**Classroom robot kit: product brief**

**Who and why**
- Schools and training centres teach programming and electronics with a small wheeled robot.
- Pupils build it from a kit. It is taken apart and rebuilt about ten times, and gets hard use.

**What it does**
- Follows a black line 20 to 50 mm wide, and stops before a table edge.
- Obeys the key tones of a phone and shows two lines of 16 characters.
- The course is written for the ATmega16 controller.

**Targets**
- Volume: 5,000 a year.
- Stored ready to run in a tray of 200 × 160 × 120 mm.
- Under 400 g with batteries.
- Carries 100 g of pupils' own parts.
- At least 0.4 m/s on a level floor with that load, and climbs a 5° ramp.
- Takes a 10 N push of the hand anywhere on top.
- Runs on 9 V from batteries that any shop sells, for a 45-minute lesson. They are changed without tools.
- Pupils' code may hold the wheels stalled, on any permitted supply, without damage.

**Must connect to**
- A USB type B cable.
- A 7 to 15 V adapter with a 5.5 × 2.1 mm plug, centre positive.
- A phone's 3.5 mm socket.

**Surroundings**
- Indoors, on tables and floors with dust and hair.
- Built with ordinary screwdrivers, pliers and a spanner.

**Maker**
- A small educational electronics firm with its own board assembly. Its regular suppliers do machining, sheet metal, castings, extrusions, wood and sheet cutting, printing, and plastic and rubber moulding, and it buys motors, fasteners and electronics from catalogues.

## Design

Sizes are in mm. The axle is at x = 0 and x runs to the tail.

**1. What the floor and the hand ask**

I plan for 325 g with the battery, its centre about 15 behind the axle. With 100 g on the tail the weight is 4.2 N.

- Rear support: (325 × 15 + 100 × 75) / 60 = 206 g, or 2.0 N. The tyres keep 2.15 N.
- Level floor: at a friction of 0.25 the support drags 0.5 N, so each wheel needs 0.5 × 0.039 / 2 = 0.01 N m.
- 5° ramp: gravity adds 0.36 N, and weight moves aft. About 0.93 N in all needs 0.018 N m a wheel.
- A 10 N push at the board's edge puts about 10 N on one wheel.

**2. Two decks, because one is too long**

Laid end to end, the sensor strips (58.5), gear motors (61) and main board (88) take 207.5, over the tray's 200. So the board, 88 × 98, stands on four posts above a 131 × 98 deck that holds the drives and battery. Posts of 36 on pads 2 high leave 11.5 between the motor brackets and the board for leads and soldered legs.

**3. Two driven wheels and a plain skid**

Four driven wheels would add two motors at 29 g and two wheels at about 17 g: 417 g, over the limit. A ball caster gathers hair. I use an acetal skid at x = 60.

A second, identical skid at x = −40 stands 5 clear of the floor. It catches the nod under hard braking. A 5° ramp rises 40 × tan 5° = 3.5 under it, so the tyres stay loaded.

Four hollow feet, moulded with the deck near its corners, also stand 5 clear. Without them a 10 N push on the board's rear corners, 38 outside the line from tyre to skid, tips the robot: 10 × 38 = 380 N mm against 3.2 × 33 = 105. So does a push on the last 9 of the tail, and one at the display's front corners: 10 × 20 = 200 N mm against 3.2 × 47 = 150. The rear feet lie 42 outside that line, so a 5° ramp met slantwise rises at most 42 × tan 5° = 3.7 under them. All four add 2 g, which is within the rounding of the 325.

**4. A bought gear motor and a 78 wheel**

The 1:48 motor gives 150 rpm at 6 V, 0.03 N m running and 0.09 N m stalled, against the 0.018 needed. Its output shaft runs in the gearbox's own bores, so I add no bearings.

With a 78 tyre the free speed is π × 0.078 × 150 / 60 = 0.61 m/s. Under load it is 0.61 × (1 − 0.01 / 0.09) = 0.54. A 60 wheel would give about 0.43, too near the limit once the battery sags.

The 39 axle height also puts the 22.5 high gearbox 2.75 above the deck. The track of 128 keeps the wheel's web 5 clear of the motor bolts.

**5. Steel where the wheel levers on the deck**

The wheel's middle is 39.4 outboard of the bracket's foot screws. A moulded upright would save a piece, but 1.5 steel is 20 times as stiff as 2.5 ABS of the same width (210 × 1.5³ against 2.2 × 2.5³).

The weakest section is the foot across its two holes: 10 × 39.4 / (11.6 × 1.5² / 6) = 91 MPa. The wheel also sits 20.5 ahead of the bracket's middle, and the twist adds about 24 MPa of shear. DC01 holds both: √(91² + 3 × 24²) = 100 MPa against a yield of at least 140.

**6. A 9 V block, for its mass**

Six AA cells run much longer, but at 23 g each they bring the robot to 325 − 48 + 138 = 415 g before a holder. The 48 g block and clip fit between the motors.

The block slides in from the tail under two hooks, and two spring arms close behind it. A finger pushes it out from the nose. The cradle takes every standard block from 24.5 × 15.5 to 26.5 × 17.5.

**7. Motors that pupils can stall**

Straight from a 15 V adapter, a stalled motor would see about 13 V and draw 0.6 × 13 / 6 = 1.3 A, twice the driver's rating. A step-down converter therefore limits the motor rail to 8 V. At stall the L293D driver drops at least 2 V, leaving at most 6 V and 0.6 A, its rating for each channel. Each motor also has a resettable fuse, 0.35 A hold.

The 5 V regulator has a step-up converter ahead of it, so a motor start on a used block doesn't reset the controller. A voltage detector cuts the motors when the block is flat.

**8. Sensors that swing**

A fixed pair 40 apart can't straddle a 50 line. Each infrared pair sits on its own strip, 47.8 from a friction pivot, and the pivots are 40 apart. Toed in, the pairs come to about 20 apart. Turned out 12°, they straddle a 50 line. Further out, they watch the edge ahead of the wheels.

**9. Plug-in display and tone decoder**

Both modules lift out by hand. The display overhangs the board by 17. Two rubber blocks under it share a thumb's push with its 16 pins. The decoder stands upright, which saves board area and sets the height of 101.

**Making it at 5,000 a year**

- Chassis, posts, wheels: moulded ABS. Printing would take hours for each chassis. Hooks and claws are formed through openings in the deck, so the mould needs no slides. The feet are cored from above.
- Skids: moulded acetal, for low friction and wear.
- Brackets: stamped and bent DC01, zinc plated. The holes stay clear of the bend.
- Tyres: moulded natural rubber, with a groove shallow enough to strip off the core.
- Display rests: die-cut rubber.
- Four FR4 boards of three designs: filled and soldered on our own line.
- Bought: gear motors, display, chips and sockets, switches, connectors, battery clip, the phone's extension lead, screws and lock nuts.

**Leads**

- Each sensor has three wires, which pass under one end of the display to a plug on top of the board.
- Each motor has two, taped to the gearbox and brought round the board's rear edge.
- The battery lead plugs in under the board and is long enough for the block to come right out.
- The phone plug stows in two claws on the deck.

**Order of building**

1. Bolt each gear motor to its bracket with two M3 × 25 bolts, then screw the brackets to the deck.
2. Fit skids, posts and sensor strips.
3. Press in the phone plug and screw down the main board.
4. Connect the battery lead from the tail. Plug in display, decoder, phone lead, sensors and motors.
5. Stretch on the tyres, push on the wheels and drive their centre screws.
6. Slide in the battery. Set contrast and sensor thresholds.

For service, the battery and both modules come out without tools. Four screws free the main board once the display and the leads are off.

**Check against the brief**

- Volume, 5,000 a year: met by moulds and a stamping die.
- Tray: met. 178 long, 101 high, 135 wide, or 150 with both strips swung fully out.
- Mass: met by estimate, 325 g with the block. AAA cells make it 349, which leaves about 50 for their holder.
- Payload, 100 g: met. The drive has the torque, and the tail has two M3 holes on either side of the battery's way. A load in its middle would have to come off to change the battery.
- Speed: met by calculation on a fresh block, 0.54 m/s with 6 V at the motors and 0.44 with 5 V. Missed on a well-used one: under about 4.6 V at the motors it drops below 0.4. A MOSFET driver of at least 1 A a channel, on a 6 V rail, must replace the L293D, whose 2 V drop costs the speed; the fuses then have to be chosen anew.
- 5° ramp: torque met. Grip to be tested, since tail load leaves the tyres needing a friction of about 0.5.
- 10 N push: met by calculation for standing, on both decks and the display, though the robot leans until a foot lands. A push more than 5 ahead of the axle is enough to nod it onto the front skid. On the board's rear corners it leans 7° and holds: 10 × 9 = 90 N mm against 3.2 × 54 = 173. On the tail's end it leans 14°: 10 × 8 = 80 against 3.2 × 51 = 163. At the display's front corners it nods 8°: 10 × 10 = 100 against 3.2 × 48 = 154. The sensor strips reach past the feet, so a push on one still tips the robot until the diodes hit the floor. There the brief is missed: each strip needs a foot that lands before its diodes, and the model has none yet. For strength, met at the bracket, and to be tested at the deck, which has battery openings beside the brackets, and at the display's front edge, where a push levers the pins upward. A sideways knock on the decoder also loads only its pins, so it needs a side support, still to be drawn.
- 45-minute lesson: missed in steady driving. At 0.5 A I expect about 0.3 Ah from the block, or some 35 minutes. This is the price of the light block. Six AAA cells must replace it: at 12 g each they bring the robot to 325 − 48 + 72 = 349 g before a holder. The cradle has to be redrawn for them, and the 0.5 × 0.75 = 0.38 Ah tested, with the speed at the end of it. Neither these cells nor the new driver is in the model below yet, and both must be before it is released.
- Battery change without tools: met with the block, which a finger pushes out. The holder for the AAA cells has to keep this.
- Stalled wheels: not shown. The 6 V limit leaves no margin on the driver's 0.6 A for the spread of rail and motor, and two stalled motors heat the driver with at least 2 × 0.6 × 2 = 2.4 W. The larger driver named under speed must take over. Its heat and the fuses' tripping are to be worked out and tested. Warm fuses hold an estimated 0.27 A against 0.25 A in stop-and-go driving, a thin margin that the new fuses have to widen.
- Line, 20 to 50: met by the strips' range, which sets the pairs from about 20 to well over 60 apart.
- Table edge: to be tested. With the strips 25° out, the sensors look 83 ahead of the tyres' contact, and braking at an assumed 3.7 m/s² takes 0.54² / (2 × 3.7) = 0.04 m plus the code's delay. A slanting approach needs the strips further out.
- Text, controller, USB and adapter: met by the parts chosen: a 16 × 2 display, the ATmega16, a USB-B socket and a 5.5 × 2.1 jack rated 24 V and 2.5 A, against 15 V and 1.4 A.
- Phone tones: met only with a 1.5 m extension lead, 3.5 mm plug to socket, in the box. It isn't among the model's parts yet and must be added. The robot's own lead is about 110 long and reaches only a phone held at the robot. With the extension, a pupil walks beside it.
- Tools: met with cross-head screwdrivers and a 5.5 spanner.
- Ten rebuilds and hard use: to be tested. The tapping screws wear their threads in the posts, skids and motor shafts, and knocks land first on the sensor strips, which reach 47 past the deck.
- Dust and hair: met at the skids, which have no moving parts. To be tested at the wheel hubs, where hair can wind into the 0.7 gap beside the gearbox.

One more weak spot is the rear skid on a sharp step. A 2 edge meets its 4.9 radius nose at 54°, and with the tail loaded I expect it to stop the robot. This stays open until the skid is redrawn with a wider, flatter nose.

design.py (build123d, millimetres) builds the pieces and their assembly, and ends with product, the parts list, where each made piece names the folder of its shop programs. Its other words: bodies: what moves as one, the first standing still; joins: how the copies of a body hold; joints: a tree, each at 0 in the pose drawn; holds_by: the pair that keeps a setting, or hand, or load; rolls: how it runs on the floor; cables: drawn only; order: each copy with the way it comes from, and how far; show: about six seconds of the product at work; along: threaded on before the wire is fixed; limbs: a latch, tab or flap that bends as part of its piece; yearly: how many are made in a year; spec: the ratings, loads, sizes and flows of such a product; drives: what moves each axis; tools: tool points with their payload. Part 1 of 2:

FILE: design.py
"""A two-wheeled teaching robot. x points to the tail, y to its right, z up."""
import math

from build123d import *


UP = (Align.CENTER, Align.CENTER, Align.MIN)
DOWN = (Align.CENTER, Align.CENTER, Align.MAX)
DRAFT, CORE_DRAFT = 1, 0.5
SIDES = (-1, 1)  # left, right

# Wheels
WHEEL_D = 78
AXLE_Z = WHEEL_D / 2
TRACK = 128
WHEEL_ANGLES = (22.5, 0)  # left, right
TYRE_W, TYRE_SHOULDER = 7, 1.6
TYRE_STRETCH = 0.8  # the tyre's bore is this much under the rim, a side, behind a lead-in as deep
RIM_D, RIM_WALL, RIM_SLOPE = 70, 1.6, 0.6
LEDGE_W, LEDGE_H = 1.8, 0.9  # the step between rim and web, on the outside
RIDGE_H, RIDGE_W = 0.5, 3  # keeps the tyre on the rim
WEB_T = 1.8
WEB_HOLES, WEB_HOLE_D, WEB_HOLE_CIRCLE = 8, 8.6, 38
WEB_PAD_D, WEB_PAD_H = 16, 0.8
HUB_D, HUB_GRIP, HUB_FLOOR, HUB_PLAY = 9.5, 6.5, 1.2, 0.05
HUB_RECESS_D = 3.6

# Chassis
DECK_Z, DECK_T, DECK_W = 25, 2.5, 98
NOSE_X, NOSE_R = -47.5, 25
TAIL_X, TAIL_R = 83.5, 3
M3_HOLE = 3.2
POST_XS, POST_Y = (-16, 59), 43
POSTS = [(x, side * POST_Y) for x in POST_XS for side in SIDES]
POST_AF, POST_L = 8, 36
PILOT_D, PILOT_LEAD = 2.4, 0.6  # for the 2.9 tapping screws, at the mouth
POST_PAD_D, POST_PAD_H = 11, 2
HEAD_RECESS_D = 7.8
PIVOT_X, PIVOT_Y = -40, 20
PIVOTS = [(PIVOT_X, side * PIVOT_Y) for side in SIDES]
PIVOT_PAD_D, PIVOT_PAD_H = 9.5, 1.5  # lifts the solder joints clear of the deck
SKID_XS = (-40, 60)
SKID_D, SKID_LIFT = 10.4, 5  # it runs on the rear skid; the front one only catches a nod, and clears a 5 mm edge or a 7 degree ramp
SKID_SEAT_D = 12
SKID_L, SKID_TIP = DECK_Z - DECK_T - SKID_LIFT, 3.5
FEET = [(x, side * y) for x, y in ((-37, 36), (77, 43)) for side in SIDES]  # as long as a skid: they catch a push near the deck's corners
FOOT_D, FOOT_WALL, FOOT_CHAMFER = 8, 1.6, 1
LOAD_HOLES = [(75, side * y) for y in (20, 32) for side in SIDES]  # for the pupils' own parts, beside the battery's way

# Battery: IEC 6LR61, from 24.5 x 15.5 to the largest size, which is drawn. It slides in from the tail, and a finger pushes it out from the nose
BATTERY_W, BATTERY_T, BATTERY_CASE, BATTERY_L, BATTERY_R = 26.5, 17.5, 46.2, 48.5, 2.2
SNAP_PITCH, STUD_D, SNAP_D = 12.7, 5.8, 8.6
CLIP_W, CLIP_T, CLIP_H = 26, 13, 5.5
BATTERY_X = -3  # the face of its clip
BATTERY_FOOT = BATTERY_X + CLIP_H + BATTERY_CASE
RIB_T, ROOT_R, CRADLE_PLAY = 1.6, 0.6, 0.2
RAMP = 30  # degrees, of every lead-in and catch on the deck
STOP_W, STOP_H = 20, 8  # ahead of the clip
HOOK_X, HOOK_L, HOOK_T = 18, 12, 2.3  # two stiff hooks keep it down
HOOK_Y, HOOK_H = BATTERY_W / 2 + 0.5, BATTERY_T + 0.3  # their inner faces
LIP_W, LIP_T, LIP_LEAD = 4, 2.5, 1.5
ARM_Y, ARM_T, ARM_H, ARM_ROOT = BATTERY_W / 2 + CRADLE_PLAY, 1.8, 13, 29  # two arms spring 2 mm aside, at 1 % strain and 5 N, and close behind its foot
CATCH_X, CATCH_DEEP, CATCH_LAND, CATCH_FLARE = BATTERY_FOOT - 0.7, 2.2, 0.6, 1.5
ARM_WINDOW = (31.5, 8.6)  # frees an arm from the deck

# Phone plug, 3.5 mm: stowed in two claws, on two saddles with end stops
PHONE_GRIP_D, PHONE_GRIP_L, PHONE_PIN_D, PHONE_PIN_L = 6, 20, 3.5, 14
PHONE_X, PHONE_Y, PHONE_Z = 51, 27, 7  # the middle of its grip, over the deck
CLAW_W, CLAW_T, CLAW_BARB, CLAW_TIP = 6, 1.3, 0.5, 2
CLAW_H = PHONE_Z + PHONE_GRIP_D / 2 * math.tan(math.radians(RAMP / 2))  # the barb's slope lies on the grip
CLAW_CREST = CLAW_H + CLAW_BARB / math.tan(math.radians(RAMP))
SADDLE_L, SADDLE_STOP = 4, 1.2

# Gear motor: a bought BO (TT) unit, in its own frame: the output shaft is z, the motor lies along +x
GEARBOX_Y = 44
CASE_H, CASE_T = 22.5, 18.8
CASE_FRONT, CASE_NECK, CASE_END, CASE_R = -10.8, 25.5, 46.5, 6
CASE_EDGE, CASE_SEAM = 0.6, 0.2
CASE_SLOT = 7  # the motor's can shows between the halves
CASE_WINDOW_X, CASE_WINDOW = 41, (7.5, 8)
LUG_X, LUG_L, LUG_W, LUG_H = 33, 3, 5, 1.2
NUB_X, NUB = 43, (1.6, 1.2, 2.4)  # two on each cheek guide the strap
BOLT_X, BOLT_PITCH = 20.5, 17.5  # the BO unit's two holes for M3
BOLTS = [(BOLT_X, side * BOLT_PITCH / 2) for side in SIDES]
CASE_SCREWS = [(14.5, side * 8.5) for side in SIDES]
SMALL_SCREW_D, SMALL_HOLE, SMALL_PILOT = 1.7, 1.9, 1.3
SHAFT_D, SHAFT_FLATS, SHAFT_OUT, JOURNAL_D, RUN_PLAY = 5.4, 3.7, 8, 4, 0.1  # the BO unit's wheel shaft
SHAFT_END = CASE_T / 2 + SHAFT_OUT
HUB_SEAT = GEARBOX_Y + SHAFT_END - TRACK / 2  # where the shaft ends, from the wheel's middle
COLLAR_D, COLLAR_H = 9, 0.8  # round the shaft
PIP_X, PIP_D, PIP_H = 11, 4.4, 1.5
MOTOR_X = 22.5
MOTOR_D, MOTOR_FLATS, MOTOR_L, MOTOR_CAP = 20.1, 15.1, 25, 2  # size 130
MOTOR_BOSS_D, MOTOR_BOSS_H, MOTOR_SHAFT_D = 6.1, 1.6, 2
MOTOR_TAB_Y, MOTOR_TAB_L = 7.4, 3
STRAP_T, STRAP_W, STRAP_R, STRAP_BAR, STRAP_PLAY = 1, 13, 1, 3, 0.3
STRAP_L, STRAP_EYE, STRAP_HOLE = MOTOR_X + MOTOR_L - LUG_X + STRAP_PLAY + STRAP_BAR, (LUG_L + 1, LUG_W + 1), 6.5
TAPE_X, TAPE_W, TAPE_T = 18, 15, 0.2
TAPED_LEADS = 5  # inboard of the parting

# Motor bracket
BRACKET_T, BRACKET_R, BRACKET_W, BRACKET_FOOT, BRACKET_H, BRACKET_CORNER = 1.5, 0.75, 18, 15, 27, 2
BRACKET_Y, BRACKET_Z = GEARBOX_Y - CASE_T / 2, DECK_Z - 0.5  # its foot lies in a shallow seat, which keeps the lower bolt's hole off the bend
FOOT_HOLE_Y, FOOT_HOLE_PITCH = 10, 10
FOOT_SCREWS = [(BOLT_X + way * FOOT_HOLE_PITCH / 2, side * (BRACKET_Y - FOOT_HOLE_Y)) for side in SIDES for way in (-1, 1)]

# Screws and nuts
FLANGE_D, FLANGE_T, DOME_D, DOME_H = 7, 0.7, 5.4, 2.4
NUT_AF, NUT_H, LOCK_NUT_H = 5.5, 2.4, 4

# Boards and the parts that are fitted to them by hand; legs are (x, y, hole) in the order of the pins
PCB_T = 1.6
PITCH, PIN_SQUARE, PIN_OUT, PIN_HOLE, LEG_L = 2.54, 0.64, 6, 1, 3  # 2.54 mm pin headers
SOCKET_H, PLUG_H, SHUNT_H, WIRE_D = 8.5, 14, 6, 1.2
CONTACT, CONTACT_GRIP = 1.2, 0.02  # a socket's spring contact, and how far a pin spreads it
USB_L, USB_W, USB_H, USB_MOUTH = 16.4, 12, 11, (8.45, 7.78, 8.9)  # USB type B
USB_TAB_X, USB_TAB, USB_CUT, USB_EAR = 1.5, (8.5, 4.4), 0.4, (3, 0.3, 5)  # a spring lanced in each flank, and the ears of the back flap
USB_LEGS = [(-6.75, 1.25, 0.9), (-6.75, -1.25, 0.9), (-4.75, -1.25, 0.9), (-4.75, 1.25, 0.9), (-2, 6, 2.3), (-2, -6, 2.3)]
JACK_L, JACK_W, JACK_H, JACK_BLOCK, JACK_AXIS, JACK_MOUTH, JACK_DEEP = 14.5, 9, 11, 3.5, 6.5, 6.4, 9.5  # for a 5.5 x 2.1 plug
JACK_LEGS = [(-6.4, 0, 2.6), (-0.4, 0, 2.6), (-3.4, 4.7, 2.6)]
SLIDE_L, SLIDE_W, SLIDE_H, SLIDE_TRAVEL, LEVER, LEVER_H = 11.6, 5.2, 5.5, 3, 3, 5
SLIDE_LEGS = [(0, y, 0.9) for y in (-3, 0, 3)]
TACT_W, TACT_H, TACT_BUTTON_D, TACT_BUTTON_H, TACT_TRAVEL = 12, 3.5, 7, 1.2, 0.3
TACT_LEGS = [(x, y, 1.3) for x in (-2.5, 2.5) for y in (-6.25, 6.25)]
TRIMMER_W, TRIMMER_H, ROTOR_D, ROTOR_H = 6.4, 4.2, 4.4, 1.2
TRIMMER_LEGS = [(-2.5, -2.5, 1), (0, 2.5, 1), (2.5, -2.5, 1)]
BUZZER_D, BUZZER_H, SEAL_D, SEAL_TAB_D = 12, 9.5, 10.5, 5.5
BUZZER_LEGS = [(-3.8, 0, 0.9), (3.8, 0, 0.9)]
CAPACITOR_D, CAPACITOR_H = 8, 12
CAPACITOR_LEGS = [(0, 1.75, 0.9), (0, -1.75, 0.9)]
CRYSTAL_L, CRYSTAL_W, CRYSTAL_H = 10.3, 3.8, 13  # HC-49/U
CRYSTAL_LEGS = [(-2.44, 0, 0.8), (2.44, 0, 0.8)]
XH_L, XH_W, XH_H, XH_WALL, XH_FLOOR, XH_MATED = 7.4, 5.8, 7, 0.8, 2, 9.8  # JST XH, two ways
XH_LEGS = [(0, 1.25, 1), (0, -1.25, 1)]
DIODE_D, DIODE_H, DIODE_STAND = 5, 8.6, 1  # 5 mm emitter and receiver
DIODE_LEGS = [(-PITCH / 2, 0, 0.9), (PITCH / 2, 0, 0.9)]
BRIDGE_WIRE, BRIDGE_H = 0.6, 1.7
BRIDGE_LEGS = [(0, 4.1, 0.9), (0, -4.1, 0.9)]
CONTROLLER, DRIVER = (40, 6 * PITCH, 52.2), (16, 3 * PITCH, 19.4)  # DIP: pins, distance of the rows, length
DIP_SOCKET_H, DIP_STAND, DIP_T, DIP_SHOULDER = 4.2, 0.4, 3.5, 0.8
DIP_PIN_T, DIP_PIN_W, DIP_PIN_TIP = 0.25, 1.3, 0.5
ANGLE_SET_BACK = 4  # from the angled header's seat to its row of holes


def row(ways):
    """The legs of a header along y, pin 1 at +y."""
    return [(0, PITCH * ((ways - 1) / 2 - k), PIN_HOLE) for k in range(ways)]


def two_rows(chip):
    """The legs of a chip that lies along y, anticlockwise from pin 1 at +y."""
    count, span, _ = chip
    return [(side * span / 2, -side * y, hole) for side in SIDES for _, y, hole in row(count // 2)]


# Display: a 1602 module, in its own frame, read from +z with the pins along its upper edge
LCD_W, LCD_H, LCD_HOLES, LCD_HOLE_D, LCD_RING_D = 80, 36, (75, 31), 2.8, 4.8
LCD_BEZEL, LCD_VIEW, LCD_FRONT, LCD_SHEET = (70.5, 23.5), (64.5, 15.5), 7, 0.5
LCD_PINS, LCD_PIN_1, LCD_PIN_Y = 16, -32, 15.5
LCD_PIN_PLACES = [(LCD_PIN_1 + k * PITCH, LCD_PIN_Y) for k in range(LCD_PINS)]
LCD_GUIDE_ROOT, LCD_GUIDE_TIP, LCD_GUIDE_H = 17.5, 13, 4
LCD_LAMP_X, LCD_LAMP_T = 39, 0.5  # the backlight's strip across the guide's tip
LCD_TABS, LCD_TAB, LCD_TWIST = (LCD_BEZEL[0] / 3, LCD_BEZEL[1] - LCD_SHEET, 2, 2), 3, 40  # the bezel's tabs, twisted behind the board
LCD_X = -21
REST_X, REST_Y, REST_L, REST_T, REST_R, REST_H = -17, 25, 8, 6, 0.5, SOCKET_H + PITCH  # two rubber blocks take a thumb's push off the display's pins

# Main board, in the robot's x and y
MAIN_FRONT, MAIN_REAR, MAIN_W = -22, 66, 98
MAIN_Z = DECK_Z + POST_PAD_H + POST_L
MAIN_TOP = MAIN_Z + PCB_T
DECODER_X, DECODER_Y = 39.3, 41  # the decoder's face and its right edge
DECODER_WAYS, DECODER_SOCKET_Y = 8, 22
MAIN_FITTED = {  # reference: (x, y, angle, legs)
    "U1": (19.1, -1.5, 180, two_rows(CONTROLLER)),
    "U2": (9.7, 34.3, 270, two_rows(DRIVER)),
    "J1": (LCD_X + LCD_PIN_Y, -LCD_PIN_1 - PITCH * (LCD_PINS - 1) / 2, 0, row(LCD_PINS)),  # display
    "J2": (DECODER_X - PITCH / 2, DECODER_SOCKET_Y, 0, row(DECODER_WAYS)),  # decoder
    "J3": (5.6, 46.2, 0, row(2)),  # left motor
    "J4": (21.3, 29.8, 0, row(2)),  # right motor
    "J5": (-0.8, -24, 0, row(3)),  # left sensor
    "J6": (1.8, -24, 0, row(3)),  # right sensor
    "J7": (58.7, -12, 0, USB_LEGS),
    "J8": (59.7, 27.5, 0, JACK_LEGS),
    "J9": (58.5, 0.5, 0, XH_LEGS),  # battery, on the underside
    "J10": (43.3, -42.5, 0, row(2)),  # buzzer jumper
    "J11": (45.9, -42.5, 0, row(2)),  # LED jumper
    "SW1": (28.3, 35.8, 0, SLIDE_LEGS),  # power
    "SW2": (44.5, -25.3, 0, SLIDE_LEGS),  # USB power
    "SW3": (44.8, 3.8, 0, TACT_LEGS),  # reset
    "RV1": (2.5, 25, 0, TRIMMER_LEGS),  # contrast
    "BZ1": (59, 13, 0, BUZZER_LEGS),
    "C1": (49.5, 19, 0, CAPACITOR_LEGS),
}
TAB_HOLE_X, TAB_HOLE_D = 16.66, 3.5  # under the regulator's tab, from its pins: TO-220
HEAT_LAND_X, HEAT_LAND = 9, 10  # copper under its back, on both sides of the board
LED_X, LED_Y, LED_PITCH, LEDS = 1.6, -39.2, 2 * PITCH, 8
COLUMN_X, COLUMN = 56.3, {"R5": -21, "D11": -23.4, "R6": -25.8, "D12": -28.2, "R7": -30.6, "D13": -33.3, "R8": -36, "R9": -38.2}
MAIN_PLACED = {  # reference: (x, y, angle) of what the machine inserts
    "U3": (33.6, 39.5, 270),
    "J12": (31.5, -14.5, 180), "J13": (34.4, 23.4, 180), "J14": (8.4, 14.8, 0), "J15": (4.6, -13.5, 180), "J16": (17.7, -47, 90),
    "RN1": (16.8, -33.6, 0), "Y1": (30.9, 7.6, 90), "Q1": (44.9, -10.5, 0),
    "C2": (35.6, 8.2, 90), "C3": (35.6, 2.6, 90), "C4": (11, 43, 0), "C5": (12.8, 27, 0), "C6": (8.4, -3, 90), "C7": (35.6, -3.5, 90), "C8": (43, 25, 90),
    "R1": (44.8, -5.3, 0), "R2": (11.5, -28.6, 0), "R3": (-2.4, 35.5, 90), "R4": (30, 21, 90),
    "D9": (52, -42.4, 0), "D10": (45.9, 31, 0),
    "F1": (58, 21, 0), "F2": (11, 46.5, 0), "F3": (18, 34.3, 0), "U6": (1.5, 34.3, 90), "C9": (31, 33.5, 90), "C10": (34.5, 46, 0),  # on the underside
    "U4": (-18, 29.8, 0), "C11": (-18, 33.1, 0), "C14": (-17, 26.3, 90), "R10": (-19.5, 26.3, 90), "R11": (-18.5, 23, 0),  # step-down converter, on the underside
    "L1": (-12, 29.5, 0), "C12": (-12, 34.3, 180), "C13": (-12, 24.5, 180), "C17": (-6, 44.6, 180),  # its coil and capacitors
    "U5": (-17.5, 14.3, 180), "L2": (-17.5, 19, 0), "D14": (-11, 17.5, 180), "C15": (-12, 14.3, 180),  # step-up converter, on the underside
    "R12": (-13, 10.5, 180), "R13": (-17, 10.5, 180), "C16": (-14, 4, 180),  # its divider and the reservoir
    **{f"D{k + 1}": (LED_X + k * LED_PITCH, LED_Y, 90) for k in range(LEDS)},
    **{ref: (COLUMN_X, y, 0) for ref, y in COLUMN.items()},
}

# Sensor board: the pivot is its origin, the tip lies at -x
SENSOR_TIP, SENSOR_HEEL, SENSOR_W = -54, 4.5, 17
SENSOR_Z = DECK_Z + PIVOT_PAD_H
SENSOR_SPREADS = (18, 25)  # left, right, outward
SENSOR_PADS_X, SENSOR_BRIDGE_X, SENSOR_LEAD_Y = -16.4, -10.4, 0.6
SENSOR_LEAD_HOLES = [(SENSOR_PADS_X, SENSOR_LEAD_Y + y, hole) for _, y, hole in row(3)]
SENSOR_FITTED = {
    "RV1": (-25.6, -2.3, 0, TRIMMER_LEGS),
    "D2": (-50.8, 0, 0, DIODE_LEGS),  # emitter, on the underside
    "D3": (-44.8, 0, 0, DIODE_LEGS),  # receiver, on the underside
    "W1": (SENSOR_BRIDGE_X, SENSOR_LEAD_Y, 0, BRIDGE_LEGS),
}
SENSOR_PLACED = {"U1": (-37.4, -1.2, 0), "R1": (-38.6, 6.3, 0), "R2": (-31, -1.8, 90), "R3": (-20, 0.3, 90), "D1": (-25.8, 4.8, 0), "C1": (-37.4, -1.2, 90)}

# Tone decoder: x runs from its right edge, y up from its seat
DECODER_L, DECODER_H = 44, 27.5
DECODER_FITTED = {
    "J1": (DECODER_Y - DECODER_SOCKET_Y, ANGLE_SET_BACK, 90, row(DECODER_WAYS)),
    "J2": (41, 9, 0, row(2)),  # phone lead
    "Y1": (15.5, 19.5, 0, CRYSTAL_LEGS),
}
DECODER_PLACED = {"U1": (25.5, 11.3, 270), "D1": (20, 24.6, 0), "C1": (11.5, 24.8, 0), "C2": (28.5, 24.8, 0), "C3": (27.5, 19.5, 0),
                  "R1": (37.5, 19, 0), "R2": (37.5, 22, 0), "R3": (3, 13, 90), "R4": (6.5, 13, 90)}


def polar(radius, angle):
    return radius * math.cos(angle), radius * math.sin(angle)


def lean(height, degrees=DRAFT):
    return height * math.tan(math.radians(degrees))


# Chassis, posts, skids and brackets

def ramp_run(rise):
    return rise / math.tan(math.radians(RAMP))


def upright(x, y, side, *sections):
    """A solid through rectangles (z, length, inside, outside) at x; inside and outside count from y toward this side."""
    with BuildPart(mode=Mode.PRIVATE) as block:
        for z, length, inside, outside in sections:
            with BuildSketch(Plane.XY.offset(z)):
                with Locations((x, y + side * (inside + outside) / 2)):
                    Rectangle(length, outside - inside)
        loft(ruled=True)
    return block.part


def hook_window(side):
    """The room of the core that forms a hook's lip and the lead-in at its rear end."""
    rear, top = HOOK_X + HOOK_L / 2 + 0.2, HOOK_H + LIP_LEAD
    with BuildPart(mode=Mode.PRIVATE) as core:
        add(upright(HOOK_X, side * HOOK_Y, side, (-DECK_T, HOOK_L + 2.4, -LIP_W - 1.4, lean(top + DECK_T)), (top, HOOK_L + 0.4, -LIP_W - 0.3, 0)))
        with BuildSketch(Plane.XZ):
            Polygon((rear, top), (HOOK_X - HOOK_L, top), (HOOK_X - HOOK_L, HOOK_H), (rear - ramp_run(LIP_LEAD), HOOK_H), align=None)
        extrude(amount=DECK_W, both=True, mode=Mode.SUBTRACT)
        fillet([e for e in core.edges() if e.bounding_box().min.Z > HOOK_H - 0.1 and abs(e.center().Y) > HOOK_Y - 0.1], 2 * ROOT_R)
    return core.part


def claw_window():
    """The room of the core between the two claws."""
    half = PHONE_GRIP_D / 2
    return upright(PHONE_X, PHONE_Y, 1, *[(z, CLAW_W + 0.4 + lean(CLAW_CREST - z, 8 * DRAFT), -wide, wide) for z, wide in (
        (-DECK_T, half + lean(CLAW_H + DECK_T)), (CLAW_H, half), (CLAW_CREST, half - CLAW_BARB))])


def corner_foot():
    """Still solid; it hangs from the deck's underside, z = 0."""
    root, tip = FOOT_D / 2, FOOT_D / 2 - lean(SKID_L)
    with BuildPart(mode=Mode.PRIVATE) as foot:
        with BuildSketch(Plane.XZ):
            Polygon((0, 0), (0, -SKID_L), (tip - FOOT_CHAMFER, -SKID_L), (tip, FOOT_CHAMFER - SKID_L), (root, -FOOT_CHAMFER), (root + FOOT_CHAMFER, 0), align=None)
        revolve(axis=Axis.Z)
    return foot.part


def make_chassis():
    """Its top face is z = 0."""
    with BuildPart() as chassis:
        with BuildSketch() as outline:
            with Locations(((NOSE_X + TAIL_X) / 2, 0)):
                Rectangle(TAIL_X - NOSE_X, DECK_W)
            fillet(outline.vertices().group_by(Axis.X)[0], NOSE_R)
            fillet(outline.vertices().group_by(Axis.X)[-1], TAIL_R)
        extrude(amount=-DECK_T, taper=2 * DRAFT)
        with Locations(*POSTS):
            Cone(POST_PAD_D / 2, POST_PAD_D / 2 - 0.2, POST_PAD_H, align=UP)
        fillet(chassis.edges().group_by(Axis.Z)[-1], 0.6)
        with Locations(*PIVOTS):
            Cone(PIVOT_PAD_D / 2, PIVOT_PAD_D / 2 - 0.2, PIVOT_PAD_H, align=UP)
        with Locations((SKID_XS[1], 0, -DECK_T)):  # seat of the rear skid
            Cone(SKID_SEAT_D / 2, SKID_SEAT_D / 2 + 0.2, SKID_LIFT, align=DOWN)
        fillet(chassis.edges(Select.LAST).filter_by(GeomType.CIRCLE).sort_by(Axis.Z)[-1], 2 * ROOT_R)
        with Locations((SKID_XS[1], 0, 0)):  # its screw's head lies under the battery's way
            Cone(HEAD_RECESS_D / 2, HEAD_RECESS_D / 2 + 0.2, SKID_LIFT, align=DOWN, mode=Mode.SUBTRACT)
        with Locations(*[(x, y, -DECK_T) for x, y in POSTS]):  # recesses for the screw heads
            Cone(HEAD_RECESS_D / 2, HEAD_RECESS_D / 2 - 0.1, POST_PAD_H, align=UP, mode=Mode.SUBTRACT)
        with BuildSketch(Plane.XY.offset(-DECK_T)):  # nut traps
            with Locations(*PIVOTS):
                RegularPolygon(NUT_AF / 2 + 0.15, 6, major_radius=False)
        extrude(amount=PIVOT_PAD_H, taper=DRAFT, mode=Mode.SUBTRACT)
        with BuildSketch():  # the battery's stop
            with Locations((BATTERY_X - CRADLE_PLAY - RIB_T / 2, 0)):
                Rectangle(RIB_T, STOP_W)
        extrude(amount=STOP_H, taper=DRAFT)
        for length, width, span, rise in ((RIB_T, PHONE_GRIP_D, PHONE_GRIP_L + 2 * CRADLE_PLAY + RIB_T, SADDLE_STOP), (SADDLE_L, RIB_T, PHONE_GRIP_L + RIB_T - SADDLE_L, 0)):
            with BuildSketch():  # the phone plug's end stops and saddles
                with Locations((PHONE_X, PHONE_Y)):
                    with GridLocations(span, 0, 2, 1):
                        Rectangle(length, width)
            extrude(amount=PHONE_Z - PHONE_GRIP_D / 2 + rise, taper=DRAFT)
        deck = chassis.faces().filter_by(Plane.XY).sort_by(SortBy.AREA).filter_by(lambda face: abs(face.center().Z) < 0.01)[-1]
        fillet([e for wire in deck.inner_wires() for e in wire.edges().filter_by(GeomType.LINE) if e.distance_to((BATTERY_X, 0, 0)) > RIB_T], ROOT_R)  # the stop's face stays square
        with BuildSketch():  # the brackets' seats
            with Locations(*[(BOLT_X, side * (BRACKET_Y - BRACKET_FOOT / 2)) for side in SIDES]):
                RectangleRounded(BRACKET_W + 0.4, BRACKET_FOOT + 0.4, BRACKET_CORNER)
        extrude(amount=BRACKET_Z - DECK_Z, taper=3 * DRAFT, mode=Mode.SUBTRACT)
        with BuildSketch(Plane.XY.offset(-DECK_T)):
            with Locations(*[(ARM_ROOT + ARM_WINDOW[0] / 2, side * (ARM_Y + ARM_T - 0.5)) for side in SIDES]):
                RectangleRounded(*ARM_WINDOW, 1.5)
        extrude(amount=DECK_T, taper=2 * DRAFT, mode=Mode.SUBTRACT)
        with BuildSketch() as arms:  # the arms, each with a ramp to either side of its catch
            tip = CATCH_X + ramp_run(CATCH_DEEP)
            face = [(HOOK_X, 0), (CATCH_X, 0), (tip, -CATCH_DEEP), (tip + CATCH_LAND, -CATCH_DEEP), (tip + CATCH_LAND + ramp_run(CATCH_DEEP + CATCH_FLARE), CATCH_FLARE)]
            back = [(HOOK_X, HOOK_T), (ARM_ROOT - 1, HOOK_T), (ARM_ROOT + 2, ARM_T), *[(x, y + ARM_T) for x, y in face[1:]]]
            Polygon(*[(x, ARM_Y + y) for x, y in face + back[::-1]], align=None)
            fillet(arms.vertices().group_by(Axis.X)[-1], 0.5)
            fillet([v for v in arms.vertices() if HOOK_X < v.X < tip + 1], 1)
            mirror(about=Plane.XZ)
        extrude(amount=ARM_H, taper=CORE_DRAFT)
        top, slant, rake = HOOK_H + LIP_T, lean(HOOK_H + LIP_T), lean(CLAW_CREST)
        for side in SIDES:  # hooks and claws
            add(upright(HOOK_X, side * HOOK_Y, side, (0, HOOK_L + 2 * slant, -LIP_W - slant, HOOK_T), (top, HOOK_L, -LIP_W, HOOK_T - slant)))
            add(upright(PHONE_X, PHONE_Y + side * PHONE_GRIP_D / 2, side, (0, CLAW_W + 2 * rake, -CLAW_BARB, CLAW_T + rake), (CLAW_CREST, CLAW_W, -CLAW_BARB, CLAW_T),
                        (CLAW_CREST + CLAW_TIP, CLAW_W - 0.1, 0.3, CLAW_T - 0.05)))
            for foot in ((HOOK_X, side * (HOOK_Y + HOOK_T), 0), (PHONE_X, PHONE_Y + side * (PHONE_GRIP_D / 2 + CLAW_T), 0)):
                fillet(chassis.edges().sort_by(lambda e: (e.center() - Vector(foot)).length)[0], ROOT_R)
        add([*[hook_window(side) for side in SIDES], claw_window()], mode=Mode.SUBTRACT)
        with Locations(*[(x, y, -DECK_T) for x, y in FEET]):
            add(corner_foot())
        bore, deep = FOOT_D / 2 - FOOT_WALL, DECK_T + SKID_L - FOOT_WALL
        with Locations(*FEET):  # cored from above
            Cone(bore - lean(deep, CORE_DRAFT), bore, deep, align=DOWN, mode=Mode.SUBTRACT)
        with Locations(*POSTS, *PIVOTS, *FOOT_SCREWS, *LOAD_HOLES, *[(x, 0) for x in SKID_XS]):
            Hole(M3_HOLE / 2)
    return chassis.part


def make_post():
    """Parted at its middle, z = 0; a core pin comes in from each end."""
    half = POST_L / 2
    with BuildPart() as post:
        with BuildSketch():
            RegularPolygon(POST_AF / 2, 6, major_radius=False, rotation=30)
        extrude(amount=half, taper=CORE_DRAFT)
        with BuildSketch(Plane.XZ):
            Polygon((0, 0), (PILOT_D / 2 - lean(half, CORE_DRAFT), 0), (PILOT_D / 2, half - PILOT_LEAD), (M3_HOLE / 2, half), (0, half), align=None)
        revolve(axis=Axis.Z, mode=Mode.SUBTRACT)
        mirror(about=Plane.XY)
    return post.part


def make_skid():
    """A bullet that hangs from z = 0."""
    nose, floor = SKID_D / 2 - lean(SKID_L), SKID_TIP - SKID_L
    with BuildPart() as skid:
        with BuildSketch(Plane.XZ):
            with BuildLine():
                Polyline((0, -SKID_L), (0, floor), (PILOT_D / 2 + lean(floor, CORE_DRAFT), floor), (PILOT_D / 2, -PILOT_LEAD), (M3_HOLE / 2, 0), (SKID_D / 2, 0), (nose, nose - SKID_L))
                CenterArc((0, nose - SKID_L), nose, -90, 90)
            make_face()
        revolve(axis=Axis.Z)
    return skid.part


def make_motor_bracket():
    """The foot lies on z = 0 toward -y, the gearbox against y = 0."""
    with BuildPart() as bracket:
        with BuildSketch(Plane.YZ) as section:
            Polygon((0, 0), (0, BRACKET_H), (-BRACKET_T, BRACKET_H), (-BRACKET_T, BRACKET_T), (-BRACKET_FOOT, BRACKET_T), (-BRACKET_FOOT, 0), align=None)
            fillet(section.vertices().sort_by_distance((0, 0))[0], BRACKET_R + BRACKET_T)
            fillet(section.vertices().sort_by_distance((-BRACKET_T, BRACKET_T))[0], BRACKET_R)
        extrude(amount=BRACKET_W / 2, both=True)
        fillet(bracket.edges().filter_by(Axis.Y).group_by(Axis.Z)[-1] + bracket.edges().filter_by(Axis.Z).group_by(Axis.Y)[0], BRACKET_CORNER)
        with Locations(*[(way * FOOT_HOLE_PITCH / 2, -FOOT_HOLE_Y) for way in (-1, 1)]):
            Hole(M3_HOLE / 2)
        with Locations(Plane.XZ):
            with Locations(*[(0, AXLE_Z - BRACKET_Z + y) for _, y in BOLTS]):
                Hole(M3_HOLE / 2)
    return bracket.part


# Wheel and tyre: the axle is z, the outside +z

def rim_line(radius):
    """The tyre's seat from one face to the other, with its draft and its ridge."""
    half = [(radius - lean(TYRE_W / 2), TYRE_W / 2), (radius, RIDGE_W / 2), (radius + RIDGE_H, RIDGE_H)]
    return half + [(radius + RIDGE_H + lean(RIDGE_H), 0)] + [(r, -z) for r, z in half[::-1]]


def make_wheel():
    mouth, face, inside, web = HUB_SEAT - HUB_GRIP, WEB_T / 2 + WEB_PAD_H, RIM_D / 2 - RIM_WALL, WEB_T / 2
    wider = HUB_PLAY / 2 + lean(HUB_GRIP, CORE_DRAFT)
    steps = [(inside, TYRE_W / 2), (inside - RIM_SLOPE / 2, web + LEDGE_H), (inside - RIM_SLOPE / 2 - LEDGE_W, web + LEDGE_H), (inside - RIM_SLOPE - LEDGE_W, web)]
    with BuildPart() as wheel:
        with BuildSketch(Plane.XZ) as section:
            Polygon(*rim_line(RIM_D / 2)[::-1], *steps, (WEB_PAD_D / 2 + 0.8, web), (WEB_PAD_D / 2 - 0.4, face),
                    (HUB_RECESS_D / 2, face), (HUB_RECESS_D / 2 - 0.05, HUB_SEAT + HUB_FLOOR), (SMALL_HOLE / 2, HUB_SEAT + HUB_FLOOR), (SMALL_HOLE / 2, mouth),
                    (HUB_D / 2 - lean(HUB_GRIP), mouth), (HUB_D / 2, -web), (inside - RIM_SLOPE, -web), (inside, -TYRE_W / 2), align=None)
            fillet([v for v in section.vertices() if abs(abs(v.Y) - web) < 0.01], 0.8)
            fillet([v for v in section.vertices() if abs(abs(v.Y) - web - LEDGE_H) < 0.01 and v.X > WEB_PAD_D], 0.4)
            fillet([v for v in section.vertices() if abs(abs(v.Y) - TYRE_W / 2) < 0.01 and HUB_D < v.X < inside + 0.01], 0.5)
        revolve(axis=Axis.Z)
        with BuildSketch(Plane.XY.offset(mouth)):  # takes the shaft's two flats
            Circle(SHAFT_D / 2 + wider)
            Rectangle(SHAFT_FLATS + 2 * wider, HUB_D, mode=Mode.INTERSECT)
        extrude(amount=HUB_GRIP, taper=CORE_DRAFT, mode=Mode.SUBTRACT)
        chamfer(wheel.faces().sort_by(Axis.Z)[0].inner_wires()[0].edges(), 0.4)
        with PolarLocations(WEB_HOLE_CIRCLE / 2, WEB_HOLES):
            Cone(WEB_HOLE_D / 2 - 0.05, WEB_HOLE_D / 2 + 0.05, WEB_T, mode=Mode.SUBTRACT)
    return wheel.part


def make_tyre():
    (lip, half), (bore, _), *groove = rim_line(RIM_D / 2)[:-1]
    seat = [(bore, half - TYRE_STRETCH), (bore, RIDGE_W / 2), *groove, (bore, TYRE_STRETCH - half)]
    with BuildPart() as tyre:
        with BuildSketch(Plane.XZ) as section:
            Polygon((lip, half), *[(r - TYRE_STRETCH + lean(abs(z)), z) for r, z in seat], (lip, -half), (WHEEL_D / 2, -half), (WHEEL_D / 2, half), align=None)
            fillet(section.vertices().group_by(Axis.X)[-1], TYRE_SHOULDER)
        revolve(axis=Axis.Z)
    return tyre.part


# Gear motor: bought complete, so its gears aren't drawn

def motor_section(diameter, flats, x):
    """A circle with two flats, across the motor's axis at x."""
    with BuildSketch(Plane.YZ.offset(x), mode=Mode.PRIVATE) as section:
        Circle(diameter / 2)
        Rectangle(diameter, flats, mode=Mode.INTERSECT)
    return section.sketch


def case_half():
    """What the two halves share. The parting is z = 0."""
    top = CASE_T / 2
    with BuildPart(mode=Mode.PRIVATE) as cheek:  # lies along the motor's flank
        extrude(motor_section(CASE_H, CASE_T, CASE_NECK), amount=CASE_END - CASE_NECK)
        split(bisect_by=Plane.XY.offset(CASE_SLOT / 2))
    with BuildPart(mode=Mode.PRIVATE) as half:
        with BuildSketch() as outline:
            with Locations(((CASE_FRONT + CASE_NECK) / 2, 0)):
                Rectangle(CASE_NECK - CASE_FRONT, CASE_H)
            fillet(outline.vertices().group_by(Axis.X)[0], CASE_R)
        extrude(amount=top)
        fillet([e for e in half.edges().group_by(Axis.Z)[-1] if e.center().X < MOTOR_X], CASE_EDGE)
        chamfer(half.edges().group_by(Axis.Z)[0], CASE_SEAM)
        add(cheek.part)
        with Locations(*[(NUB_X, side * (STRAP_W / 2 + NUB[1] / 2 + STRAP_PLAY), top + STRAP_T) for side in SIDES]):
            Box(*NUB, align=DOWN)
        extrude(motor_section(MOTOR_D, MOTOR_FLATS, MOTOR_X), amount=MOTOR_L, mode=Mode.SUBTRACT)
        with BuildSketch(Plane.XY.offset(top)):
            with Locations((CASE_WINDOW_X, 0)):
                RectangleRounded(*CASE_WINDOW, 0.6)
        extrude(amount=-top, mode=Mode.SUBTRACT)
        with BuildSketch(Plane.XZ):  # lug for the strap, with its ramp toward the tail
            Polygon((LUG_X, top), (LUG_X + LUG_L, top), (LUG_X + 1, top + LUG_H), (LUG_X, top + LUG_H), align=None)
        extrude(amount=LUG_W / 2, both=True)
        with Locations(*BOLTS):
            Hole(M3_HOLE / 2)
        with Locations(*CASE_SCREWS):
            Hole(SMALL_SCREW_D / 2)
    return half.part


def make_outer_case():
    with BuildPart() as case:
        add(case_half())
        with Locations((0, 0, CASE_T / 2)):
            Cylinder(COLLAR_D / 2, COLLAR_H, align=UP)
            with Locations((PIP_X, 0)):
                Cylinder(PIP_D / 2, PIP_H, align=UP)
        Hole((SHAFT_D + RUN_PLAY) / 2)
    return case.part


def make_inner_case():
    with BuildPart() as case:
        add(case_half())
        Hole((JOURNAL_D + RUN_PLAY) / 2)
    return case.part


def make_case_screws():
    with BuildPart() as screws:
        with Locations(*[(x, y, CASE_T / 2) for x, y in CASE_SCREWS]):
            add(screw(SMALL_SCREW_D, 16, 3.2, 1.4, 1.36))
    return screws.part


def make_output_shaft():
    flats = SHAFT_END - HUB_GRIP - 0.2
    with BuildPart() as shaft:
        Cylinder(SHAFT_D / 2, SHAFT_END, align=UP)
        chamfer(shaft.edges().group_by(Axis.Z)[-1], 0.4)
        Cylinder(JOURNAL_D / 2, CASE_T / 2 - RUN_PLAY, align=DOWN)
        with Locations(*[(side * (SHAFT_FLATS + SHAFT_D) / 2, 0, flats) for side in SIDES]):
            Box(SHAFT_D, SHAFT_D, SHAFT_OUT, align=UP, mode=Mode.SUBTRACT)
        with Locations((0, 0, SHAFT_END)):  # for the wheel's screw
            Hole(SMALL_PILOT / 2, SHAFT_OUT)
    return shaft.part


def make_motor_strap():
    """Its back lies on z = 0 against the motor's end cap, its arms rise along the case."""
    reach, half = STRAP_L, CASE_T / 2
    with BuildPart() as strap:
        with BuildSketch(Plane.XZ) as section:
            Polygon((-half - STRAP_T, -STRAP_T), (half + STRAP_T, -STRAP_T), (half + STRAP_T, reach), (half, reach), (half, 0), (-half, 0), (-half, reach), (-half - STRAP_T, reach), align=None)
            fillet(section.vertices().group_by(Axis.Y)[1], STRAP_R)
            fillet(section.vertices().group_by(Axis.Y)[0], STRAP_R + STRAP_T)
        extrude(amount=STRAP_W / 2, both=True)
        Hole(STRAP_HOLE / 2)
        with Locations((0, 0, reach - STRAP_BAR)):
            Box(2 * CASE_T, STRAP_EYE[1], STRAP_EYE[0], align=DOWN, mode=Mode.SUBTRACT)
    return strap.part


def make_motor():
    """The can; its face is z = 0 and its flats look along y."""
    with BuildPart() as motor:
        with BuildSketch():
            Circle(MOTOR_D / 2)
            Rectangle(MOTOR_D, MOTOR_FLATS, mode=Mode.INTERSECT)
        extrude(amount=MOTOR_CAP - MOTOR_L)
        fillet(motor.faces().sort_by(Axis.Z)[-1].edges(), 0.9)
        Cylinder(MOTOR_SHAFT_D / 2, MOTOR_L + MOTOR_BOSS_H + 0.5, align=DOWN)  # the rotor's end shows in the cap
        with Locations(*[(side * MOTOR_TAB_Y, 0, -MOTOR_L) for side in SIDES]):  # solder tabs
            Box(0.4, 4, MOTOR_TAB_L, align=DOWN)
    return motor.part


def make_motor_cap():
    with BuildPart() as cap:
        with BuildSketch(Plane.XY.offset(-MOTOR_L)):
            Circle(MOTOR_D / 2 - 0.1)
            Rectangle(MOTOR_D, MOTOR_FLATS - 0.2, mode=Mode.INTERSECT)
        extrude(amount=MOTOR_CAP)
        with Locations((0, 0, -MOTOR_L)):
            Cylinder(MOTOR_BOSS_D / 2, MOTOR_BOSS_H, align=DOWN)
            Hole(MOTOR_SHAFT_D / 2)
    return cap.part


def make_lead_tape():
    """Stuck across the top of the gearbox, +y, and over the motor's two leads at -z."""
    edge, hump = CASE_T / 2 - CASE_EDGE, WIRE_D + 0.3
    rises = [(-edge, 0), *[(k * (WIRE_D + 0.1) - TAPED_LEADS, rise) for k, rise in ((-2, 0), (-1, hump), (1, hump), (2, 0))], (edge, 0)]
    under = [(z, CASE_H / 2 + rise) for z, rise in rises]
    with BuildPart() as tape:
        with BuildSketch(Plane.ZY):
            Polygon(*under, *[(z, y + TAPE_T) for z, y in under[::-1]], align=None)
        extrude(amount=TAPE_W / 2, both=True)
    return tape.part


# Screws and nuts

def screw(d, length, head_d, head_h, point, flange=0):
    """A pan head with a cross recess on z = 0; point is the length of the tip's cone."""
    tip = 0.1 * d if point > 0.5 else d / 2 - point
    with BuildPart(mode=Mode.PRIVATE) as part:
        Cylinder(head_d / 2, head_h, align=UP)
        fillet(part.edges().group_by(Axis.Z)[-1], 0.55 * head_h)
        if flange:
            Cylinder(flange / 2, FLANGE_T, align=UP)
        Cylinder(d / 2, length - point, align=DOWN)
        with Locations((0, 0, -length)):
            Cone(tip, d / 2, point, align=UP)
        for plane in (Plane.XZ, Plane.YZ):
            with BuildSketch(plane):
                Polygon((-0.08 * head_d, 0.3 * head_h), (0.08 * head_d, 0.3 * head_h), (0.29 * head_d, head_h), (-0.29 * head_d, head_h), align=None)
            extrude(amount=0.06 * head_d, both=True, mode=Mode.SUBTRACT)
    return part.part


def make_post_screw():
    return screw(2.9, 9.5, DOME_D, DOME_H, 2.3, FLANGE_D)


def make_flange_screw():
    return screw(3, 10, DOME_D, DOME_H, 0.36, FLANGE_D)


def make_motor_bolt():
    return screw(3, 25, 5.6, DOME_H, 0.36)


def make_wheel_screw():
    return screw(SMALL_SCREW_D, 6, 3.2, 1.4, 1.36)


def make_lock_nut():
    """With a nylon ring."""
    with BuildPart() as nut:
        Cylinder(NUT_AF / math.sqrt(3), NUT_H, align=UP)
        chamfer(nut.edges().filter_by(GeomType.CIRCLE), 0.34)
        with BuildSketch():
            RegularPolygon(NUT_AF / 2, 6, major_radius=False)
        extrude(amount=NUT_H, mode=Mode.INTERSECT)
        with Locations((0, 0, NUT_H)):
            Cone(2.6, 2.2, LOCK_NUT_H - NUT_H, align=UP)
        Hole(1.5)
    return nut.part


# Bare boards

def legs_of(fitted):
    """Every leg of these parts on its board: (x, y, hole)."""
    holes = []
    for x, y, angle, legs in fitted.values():
        cos, sin = polar(1, math.radians(angle))
        holes += [(x + u * cos - v * sin, y + u * sin + v * cos, hole) for u, v, hole in legs]
    return holes


def bare_board(x0, x1, y0, y1, screws, holes):
    with BuildPart(mode=Mode.PRIVATE) as board:
        with BuildSketch():
            with Locations(((x0 + x1) / 2, (y0 + y1) / 2)):
                Rectangle(x1 - x0, y1 - y0)
            for x, y, hole in [(x, y, M3_HOLE) for x, y in screws] + holes:
                with Locations((x, y)):
                    Circle(hole / 2, mode=Mode.SUBTRACT)
        extrude(amount=PCB_T)
    return board.part


MAIN_OUTLINE = (MAIN_FRONT, MAIN_REAR, -MAIN_W / 2, MAIN_W / 2)
SENSOR_OUTLINE = (SENSOR_TIP, SENSOR_HEEL, -SENSOR_W / 2, SENSOR_W / 2)
DECODER_OUTLINE = (0, DECODER_L, 0, DECODER_H)


def make_main_board():
    x, y, _ = MAIN_PLACED["U3"]
    return bare_board(*MAIN_OUTLINE, POSTS, legs_of(MAIN_FITTED) + [(x + TAB_HOLE_X, y, TAB_HOLE_D)])


def make_sensor_board():
    return bare_board(*SENSOR_OUTLINE, [(0, 0)], legs_of(SENSOR_FITTED) + SENSOR_LEAD_HOLES)


def make_decoder_board():
    return bare_board(*DECODER_OUTLINE, [], legs_of(DECODER_FITTED))


# Parts on the boards: each seats on z = 0, with its legs below

def leads(legs, top=0, length=LEG_L):
    """Round leads that fill these holes but for the solder."""
    with BuildPart(mode=Mode.PRIVATE) as wires:
        for x, y, hole in legs:
            with Locations((x, y, top)):
                Cylinder(hole / 2 - 0.1, length + top, align=DOWN)
    return wires.part


def pins(ways, z0, z1, square=PIN_SQUARE):
    with BuildPart(mode=Mode.PRIVATE) as part:
        with Locations(*[(x, y, z0) for x, y, _ in row(ways)]):
            Box(square, square, z1 - z0, align=UP)
    return part.part


def header(ways):
    with BuildPart(mode=Mode.PRIVATE) as part:
        with BuildSketch() as cells:
            with Locations(*[(x, y) for x, y, _ in row(ways)]):
                Rectangle(PITCH, PITCH)
            chamfer(cells.vertices(), 0.3)
        extrude(amount=PITCH)
        add(pins(ways, -LEG_L, PITCH + PIN_OUT))
    return part.part


def socket(ways):
    with BuildPart(mode=Mode.PRIVATE) as part:
        Box(PITCH, ways * PITCH + 0.4, SOCKET_H, align=UP)
        add(pins(ways, 0, SOCKET_H, PIN_SQUARE + 0.2), mode=Mode.SUBTRACT)
        chamfer([e for w in part.faces().sort_by(Axis.Z)[-1].inner_wires() for e in w.edges()], 0.4)
        add(pins(ways, 1, SOCKET_H - 1, CONTACT), mode=Mode.SUBTRACT)
    return part.part


def contacts(ways):
    """The metal of a socket."""
    with BuildPart(mode=Mode.PRIVATE) as part:
        add(pins(ways, 1, SOCKET_H - 1, CONTACT))
        add(pins(ways, -LEG_L, 1))
        add(pins(ways, SOCKET_H - PIN_OUT - 0.4, SOCKET_H, PIN_SQUARE - CONTACT_GRIP), mode=Mode.SUBTRACT)
    return part.part


def plug(ways):
    """A crimp housing; the wires leave at its top."""
    with BuildPart(mode=Mode.PRIVATE) as part:
        Box(PITCH, ways * PITCH, PLUG_H, align=UP)
        add(pins(ways, 0, PIN_OUT + 0.4, PIN_SQUARE - CONTACT_GRIP), mode=Mode.SUBTRACT)
        with Locations(*[(x, y, PLUG_H) for x, y, _ in row(ways)]):
            Box(1.7, 1.7, 2, align=DOWN, mode=Mode.SUBTRACT)
            with Locations((PITCH / 2, 0, -PLUG_H / 2)):  # latch windows
                Box(0.6, 1.4, 2.5, mode=Mode.SUBTRACT)
    return part.part


def make_two_pin_header():
    return header(2)


def make_three_pin_header():
    return header(3)


def make_two_way_plug():
    return plug(2)


def make_three_way_plug():
    return plug(3)


def make_display_socket():
    return socket(LCD_PINS)


def make_decoder_socket():
    return socket(DECODER_WAYS)


def make_display_contacts():
    return contacts(LCD_PINS)


def make_decoder_contacts():
    return contacts(DECODER_WAYS)


def make_decoder_pins():
    """Angled: they leave toward -x, half a pitch above the board."""
    with BuildPart() as part:
        add(pins(DECODER_WAYS, -LEG_L, (PITCH + PIN_SQUARE) / 2))
        with Locations(*[(-(ANGLE_SET_BACK + PIN_OUT) / 2, y, PITCH / 2) for _, y, _ in row(DECODER_WAYS)]):
            Box(ANGLE_SET_BACK + PIN_OUT, PIN_SQUARE, PIN_SQUARE)
    return part.part


def make_decoder_header():
    with BuildPart() as part:
        with Locations((PITCH / 2 - ANGLE_SET_BACK, 0, 0)):
            Box(PITCH, DECODER_WAYS * PITCH, PITCH, align=UP)
        add(make_decoder_pins(), mode=Mode.SUBTRACT)
    return part.part


def chip_pins(chip):
    """They leave the case at half its height and go down into the socket."""
    _, span, _ = chip
    top, x = DIP_SOCKET_H + DIP_STAND + DIP_T / 2, span / 2 + DIP_PIN_T / 2
    with BuildPart(mode=Mode.PRIVATE) as pin:
        with BuildSketch(Plane.XZ) as bend:
            root, inside = span / 2 - DIP_SHOULDER, x - DIP_PIN_T
            Polygon((root, top), (root, top - DIP_PIN_T), (inside, top - DIP_PIN_T), (inside, DIP_SOCKET_H), (x, DIP_SOCKET_H), (x, top), align=None)
            chamfer(bend.vertices().sort_by_distance((x, top))[0], DIP_PIN_T)
        extrude(amount=DIP_PIN_W / 2, both=True)
        with Locations((span / 2, 0, DIP_SOCKET_H)):
            Box(DIP_PIN_T, DIP_PIN_TIP, LEG_L, align=DOWN)
    with BuildPart(mode=Mode.PRIVATE) as part:
        with Locations(*[Location((0, y), 0 if x > 0 else 180) for x, y, _ in two_rows(chip)]):
            add(pin.part)
    return part.part


def chip_case(chip):
    _, span, length = chip
    with BuildPart(mode=Mode.PRIVATE) as case:
        with Locations((0, 0, DIP_SOCKET_H + DIP_STAND)):
            Box(span - 2 * DIP_SHOULDER, length, DIP_T, align=UP)
        chamfer(case.edges().group_by(Axis.Z)[0] + case.edges().group_by(Axis.Z)[-1], 0.3)
        with BuildSketch(Plane.XY.offset(DIP_SOCKET_H + DIP_STAND + DIP_T)):
            with Locations((0, length / 2)):  # notch at pin 1
                Circle(span / 16 + 0.5)
        extrude(amount=-1, mode=Mode.SUBTRACT)
        with GridLocations(0, 0.7 * length, 1, 2):  # ejector marks
            with Locations((0, 0, DIP_SOCKET_H + DIP_STAND + DIP_T)):
                Hole(span / 8, 0.1)
    return case.part


def chip_socket(chip):
    count, span, _ = chip
    length = count / 2 * PITCH
    with BuildPart(mode=Mode.PRIVATE) as part:
        with BuildSketch():
            Rectangle(span + PITCH - 0.1, length)
            with GridLocations(0, length / 2 - 1, 1, 2):
                Rectangle(span - 1.5 * PITCH, length / 2 - 3, mode=Mode.SUBTRACT)
        extrude(amount=DIP_SOCKET_H)
        with Locations(*[(x, y) for x, y, _ in two_rows(chip)]):
            Box(DIP_PIN_T, DIP_PIN_TIP, LEG_L, align=DOWN)
            with Locations((0, 0, DIP_SOCKET_H)):
                Box(DIP_PIN_T - CONTACT_GRIP, DIP_PIN_W - 0.3, LEG_L + 0.3, align=DOWN, mode=Mode.SUBTRACT)
    return part.part


def make_controller():
    return chip_case(CONTROLLER)


def make_controller_pins():
    return chip_pins(CONTROLLER)


def make_controller_socket():
    return chip_socket(CONTROLLER)


def make_driver():
    return chip_case(DRIVER)


def make_driver_pins():
    return chip_pins(DRIVER)


def make_driver_socket():
    return chip_socket(DRIVER)


def make_jumper():
    with BuildPart() as part:
        Box(PITCH - 0.1, 2 * PITCH - 0.1, SHUNT_H + 0.5, align=UP)
        chamfer(part.edges().group_by(Axis.Z)[-1], 0.2)
        add(pins(2, 0, SHUNT_H + 0.1, PIN_SQUARE - CONTACT_GRIP), mode=Mode.SUBTRACT)
    return part.part


def make_usb_shell():
    """The mouth looks along +x."""
    with BuildPart() as shell:
        Box(USB_L, USB_W, USB_H, align=UP)
        fillet(shell.edges().filter_by(Axis.X).group_by(Axis.Z)[-1], 0.6)
        with Locations(*[((USB_EAR[0] - USB_L) / 2, side * (USB_W + USB_EAR[1]) / 2, USB_H / 2) for side in SIDES]):
            Box(*USB_EAR)
        with BuildSketch(Plane.XZ):
            with Locations((USB_TAB_X, USB_H / 2)):
                RectangleRounded(*USB_TAB, USB_CUT)
                with Locations((-USB_CUT, 0)):
                    Rectangle(USB_TAB[0], USB_TAB[1] - 2 * USB_CUT, mode=Mode.SUBTRACT)
        extrude(amount=USB_W, both=True, mode=Mode.SUBTRACT)
        with Locations((0.4, 0, 0.4)):
            Box(USB_L, USB_W - 0.8, USB_H - 0.8, align=UP, mode=Mode.SUBTRACT)
        add(leads(USB_LEGS[:4]))
        with Locations(*[(x, y, 1) for x, y, _ in USB_LEGS[4:]]):
            Box(2, 0.4, LEG_L + 1, align=DOWN)
    return shell.part


def make_usb_insert():
    wide, high, deep = USB_MOUTH
    with BuildPart() as insert:
        with Locations((0.1, 0, 0.4)):
            Box(USB_L - 0.6, USB_W - 0.8, USB_H - 0.8, align=UP)
        with BuildSketch(Plane.YZ.offset(USB_L / 2)) as mouth:
            with Locations((0, USB_H / 2)):
                Rectangle(wide, high)
                chamfer(mouth.vertices().group_by(Axis.Y)[-1], 1.4)
                Rectangle(5.6, 3.2, mode=Mode.SUBTRACT)  # tongue
        extrude(amount=-deep, mode=Mode.SUBTRACT)
    return insert.part

def make_power_jack():
    """The mouth looks along +x."""
    with BuildPart() as jack:
        Box(JACK_L, JACK_W, JACK_AXIS, align=UP)
        with Locations(((JACK_L - JACK_BLOCK) / 2, 0)):
            Box(JACK_BLOCK, JACK_W, JACK_H, align=UP)
        with Locations(Location((JACK_L / 2, 0, JACK_AXIS), (0, 90, 0))):
            Cylinder(JACK_W / 2 - 0.4, JACK_L, align=DOWN)
            Cylinder(JACK_MOUTH / 2, JACK_DEEP, align=DOWN, mode=Mode.SUBTRACT)
            with Locations((0, 0, -1)):
                Cylinder(1, JACK_DEEP, align=DOWN)  # centre pin
        with Locations(*[(x, y) for x, y, _ in JACK_LEGS[:2]]):
            Box(0.4, 2.4, LEG_L, align=DOWN)
        with Locations(JACK_LEGS[2][:2]):
            Box(2.4, 0.4, 2 * LEG_L)
    return jack.part


def make_switch_body():
    with BuildPart() as body:
        Box(SLIDE_W, SLIDE_L, SLIDE_H, align=UP)
        fillet(body.edges().filter_by(Axis.Y).group_by(Axis.Z)[-1], 0.4)
        with Locations((0, 0, SLIDE_H)):
            Box(LEVER + 0.1, LEVER + SLIDE_TRAVEL, 2, align=DOWN, mode=Mode.SUBTRACT)
        add(leads(SLIDE_LEGS))
    return body.part


def make_switch_lever():
    with BuildPart() as lever:
        with Locations((0, -SLIDE_TRAVEL / 2, SLIDE_H - 2)):
            Box(LEVER, LEVER, LEVER_H + 2, align=UP)
        chamfer(lever.edges().group_by(Axis.Z)[-1], 0.3)
    return lever.part


def make_reset_body():
    with BuildPart() as body:
        Box(TACT_W, TACT_W, TACT_H - 0.3, align=UP)
        with Locations((0, 0, TACT_H - 0.3)):
            with GridLocations(TACT_W - 3, TACT_W - 3, 2, 2):  # the pegs that rivet the cover on
                Cylinder(0.8, 0.6, align=UP)
            Cylinder(TACT_BUTTON_D / 2 + 0.05, 1 + TACT_TRAVEL, align=DOWN, mode=Mode.SUBTRACT)
        with Locations(*[(x, y, 1.3) for x, y, _ in TACT_LEGS]):
            Box(1, 0.6, LEG_L + 1.3, align=DOWN)
    return body.part


def make_reset_cover():
    with BuildPart() as cover:
        with BuildSketch(Plane.XY.offset(TACT_H - 0.3)):
            RectangleRounded(TACT_W - 0.3, TACT_W - 0.3, 0.6)
            Circle(TACT_BUTTON_D / 2 + 0.05, mode=Mode.SUBTRACT)
            with GridLocations(TACT_W - 3, TACT_W - 3, 2, 2):
                Circle(0.8, mode=Mode.SUBTRACT)
        extrude(amount=0.3)
    return cover.part


def make_reset_button():
    with BuildPart() as button:
        with Locations((0, 0, TACT_H + TACT_BUTTON_H)):
            Cylinder(TACT_BUTTON_D / 2, TACT_BUTTON_H + 1.3, align=DOWN)
        chamfer(button.edges().group_by(Axis.Z)[-1], 0.2)
    return button.part


def make_trimmer_body():
    with BuildPart() as body:
        Box(TRIMMER_W, TRIMMER_W, TRIMMER_H, align=UP)
        chamfer(body.edges().filter_by(Axis.Z), 0.5)
        with Locations((0, 0, TRIMMER_H)):
            Cylinder(ROTOR_D / 2 + 0.05, 2, align=DOWN, mode=Mode.SUBTRACT)
        add(leads(TRIMMER_LEGS))
    return body.part


def make_trimmer_rotor():
    with BuildPart() as rotor:
        with Locations((0, 0, TRIMMER_H + ROTOR_H)):
            Cylinder(ROTOR_D / 2, ROTOR_H + 2, align=DOWN)
            chamfer(rotor.edges().group_by(Axis.Z)[-1], 0.3)
            with PolarLocations(0, 2, angular_range=180):
                Box(3, 0.7, 1, align=DOWN, mode=Mode.SUBTRACT)
    return rotor.part


def make_buzzer():
    with BuildPart() as buzzer:
        Cylinder(BUZZER_D / 2, BUZZER_H, align=UP)
        fillet(buzzer.edges().group_by(Axis.Z)[-1], 0.5)
        with Locations((0, 0, BUZZER_H)):
            Hole(1, 2)
        add(leads(BUZZER_LEGS))
    return buzzer.part


def make_buzzer_seal():
    """The washing seal over the sound hole, with its pull tab."""
    with BuildPart() as seal:
        with BuildSketch(Plane.XY.offset(BUZZER_H)):
            Circle(SEAL_D / 2)
            with Locations((0.8, SEAL_D / 2)):
                Circle(SEAL_TAB_D / 2)
        extrude(amount=0.15)
    return seal.part


def make_capacitor_sleeve():
    with BuildPart() as sleeve:
        Cylinder(CAPACITOR_D / 2, CAPACITOR_H, align=UP)
        fillet(sleeve.edges().filter_by(GeomType.CIRCLE), 0.6)
        with Locations((0, 0, 2)):  # the bead that holds the bung
            Torus(CAPACITOR_D / 2 + 0.4, 0.8, mode=Mode.SUBTRACT)
        with Locations((0, 0, CAPACITOR_H)):
            Hole(CAPACITOR_D / 2 - 0.8, 1)
        add(leads(CAPACITOR_LEGS))
    return sleeve.part
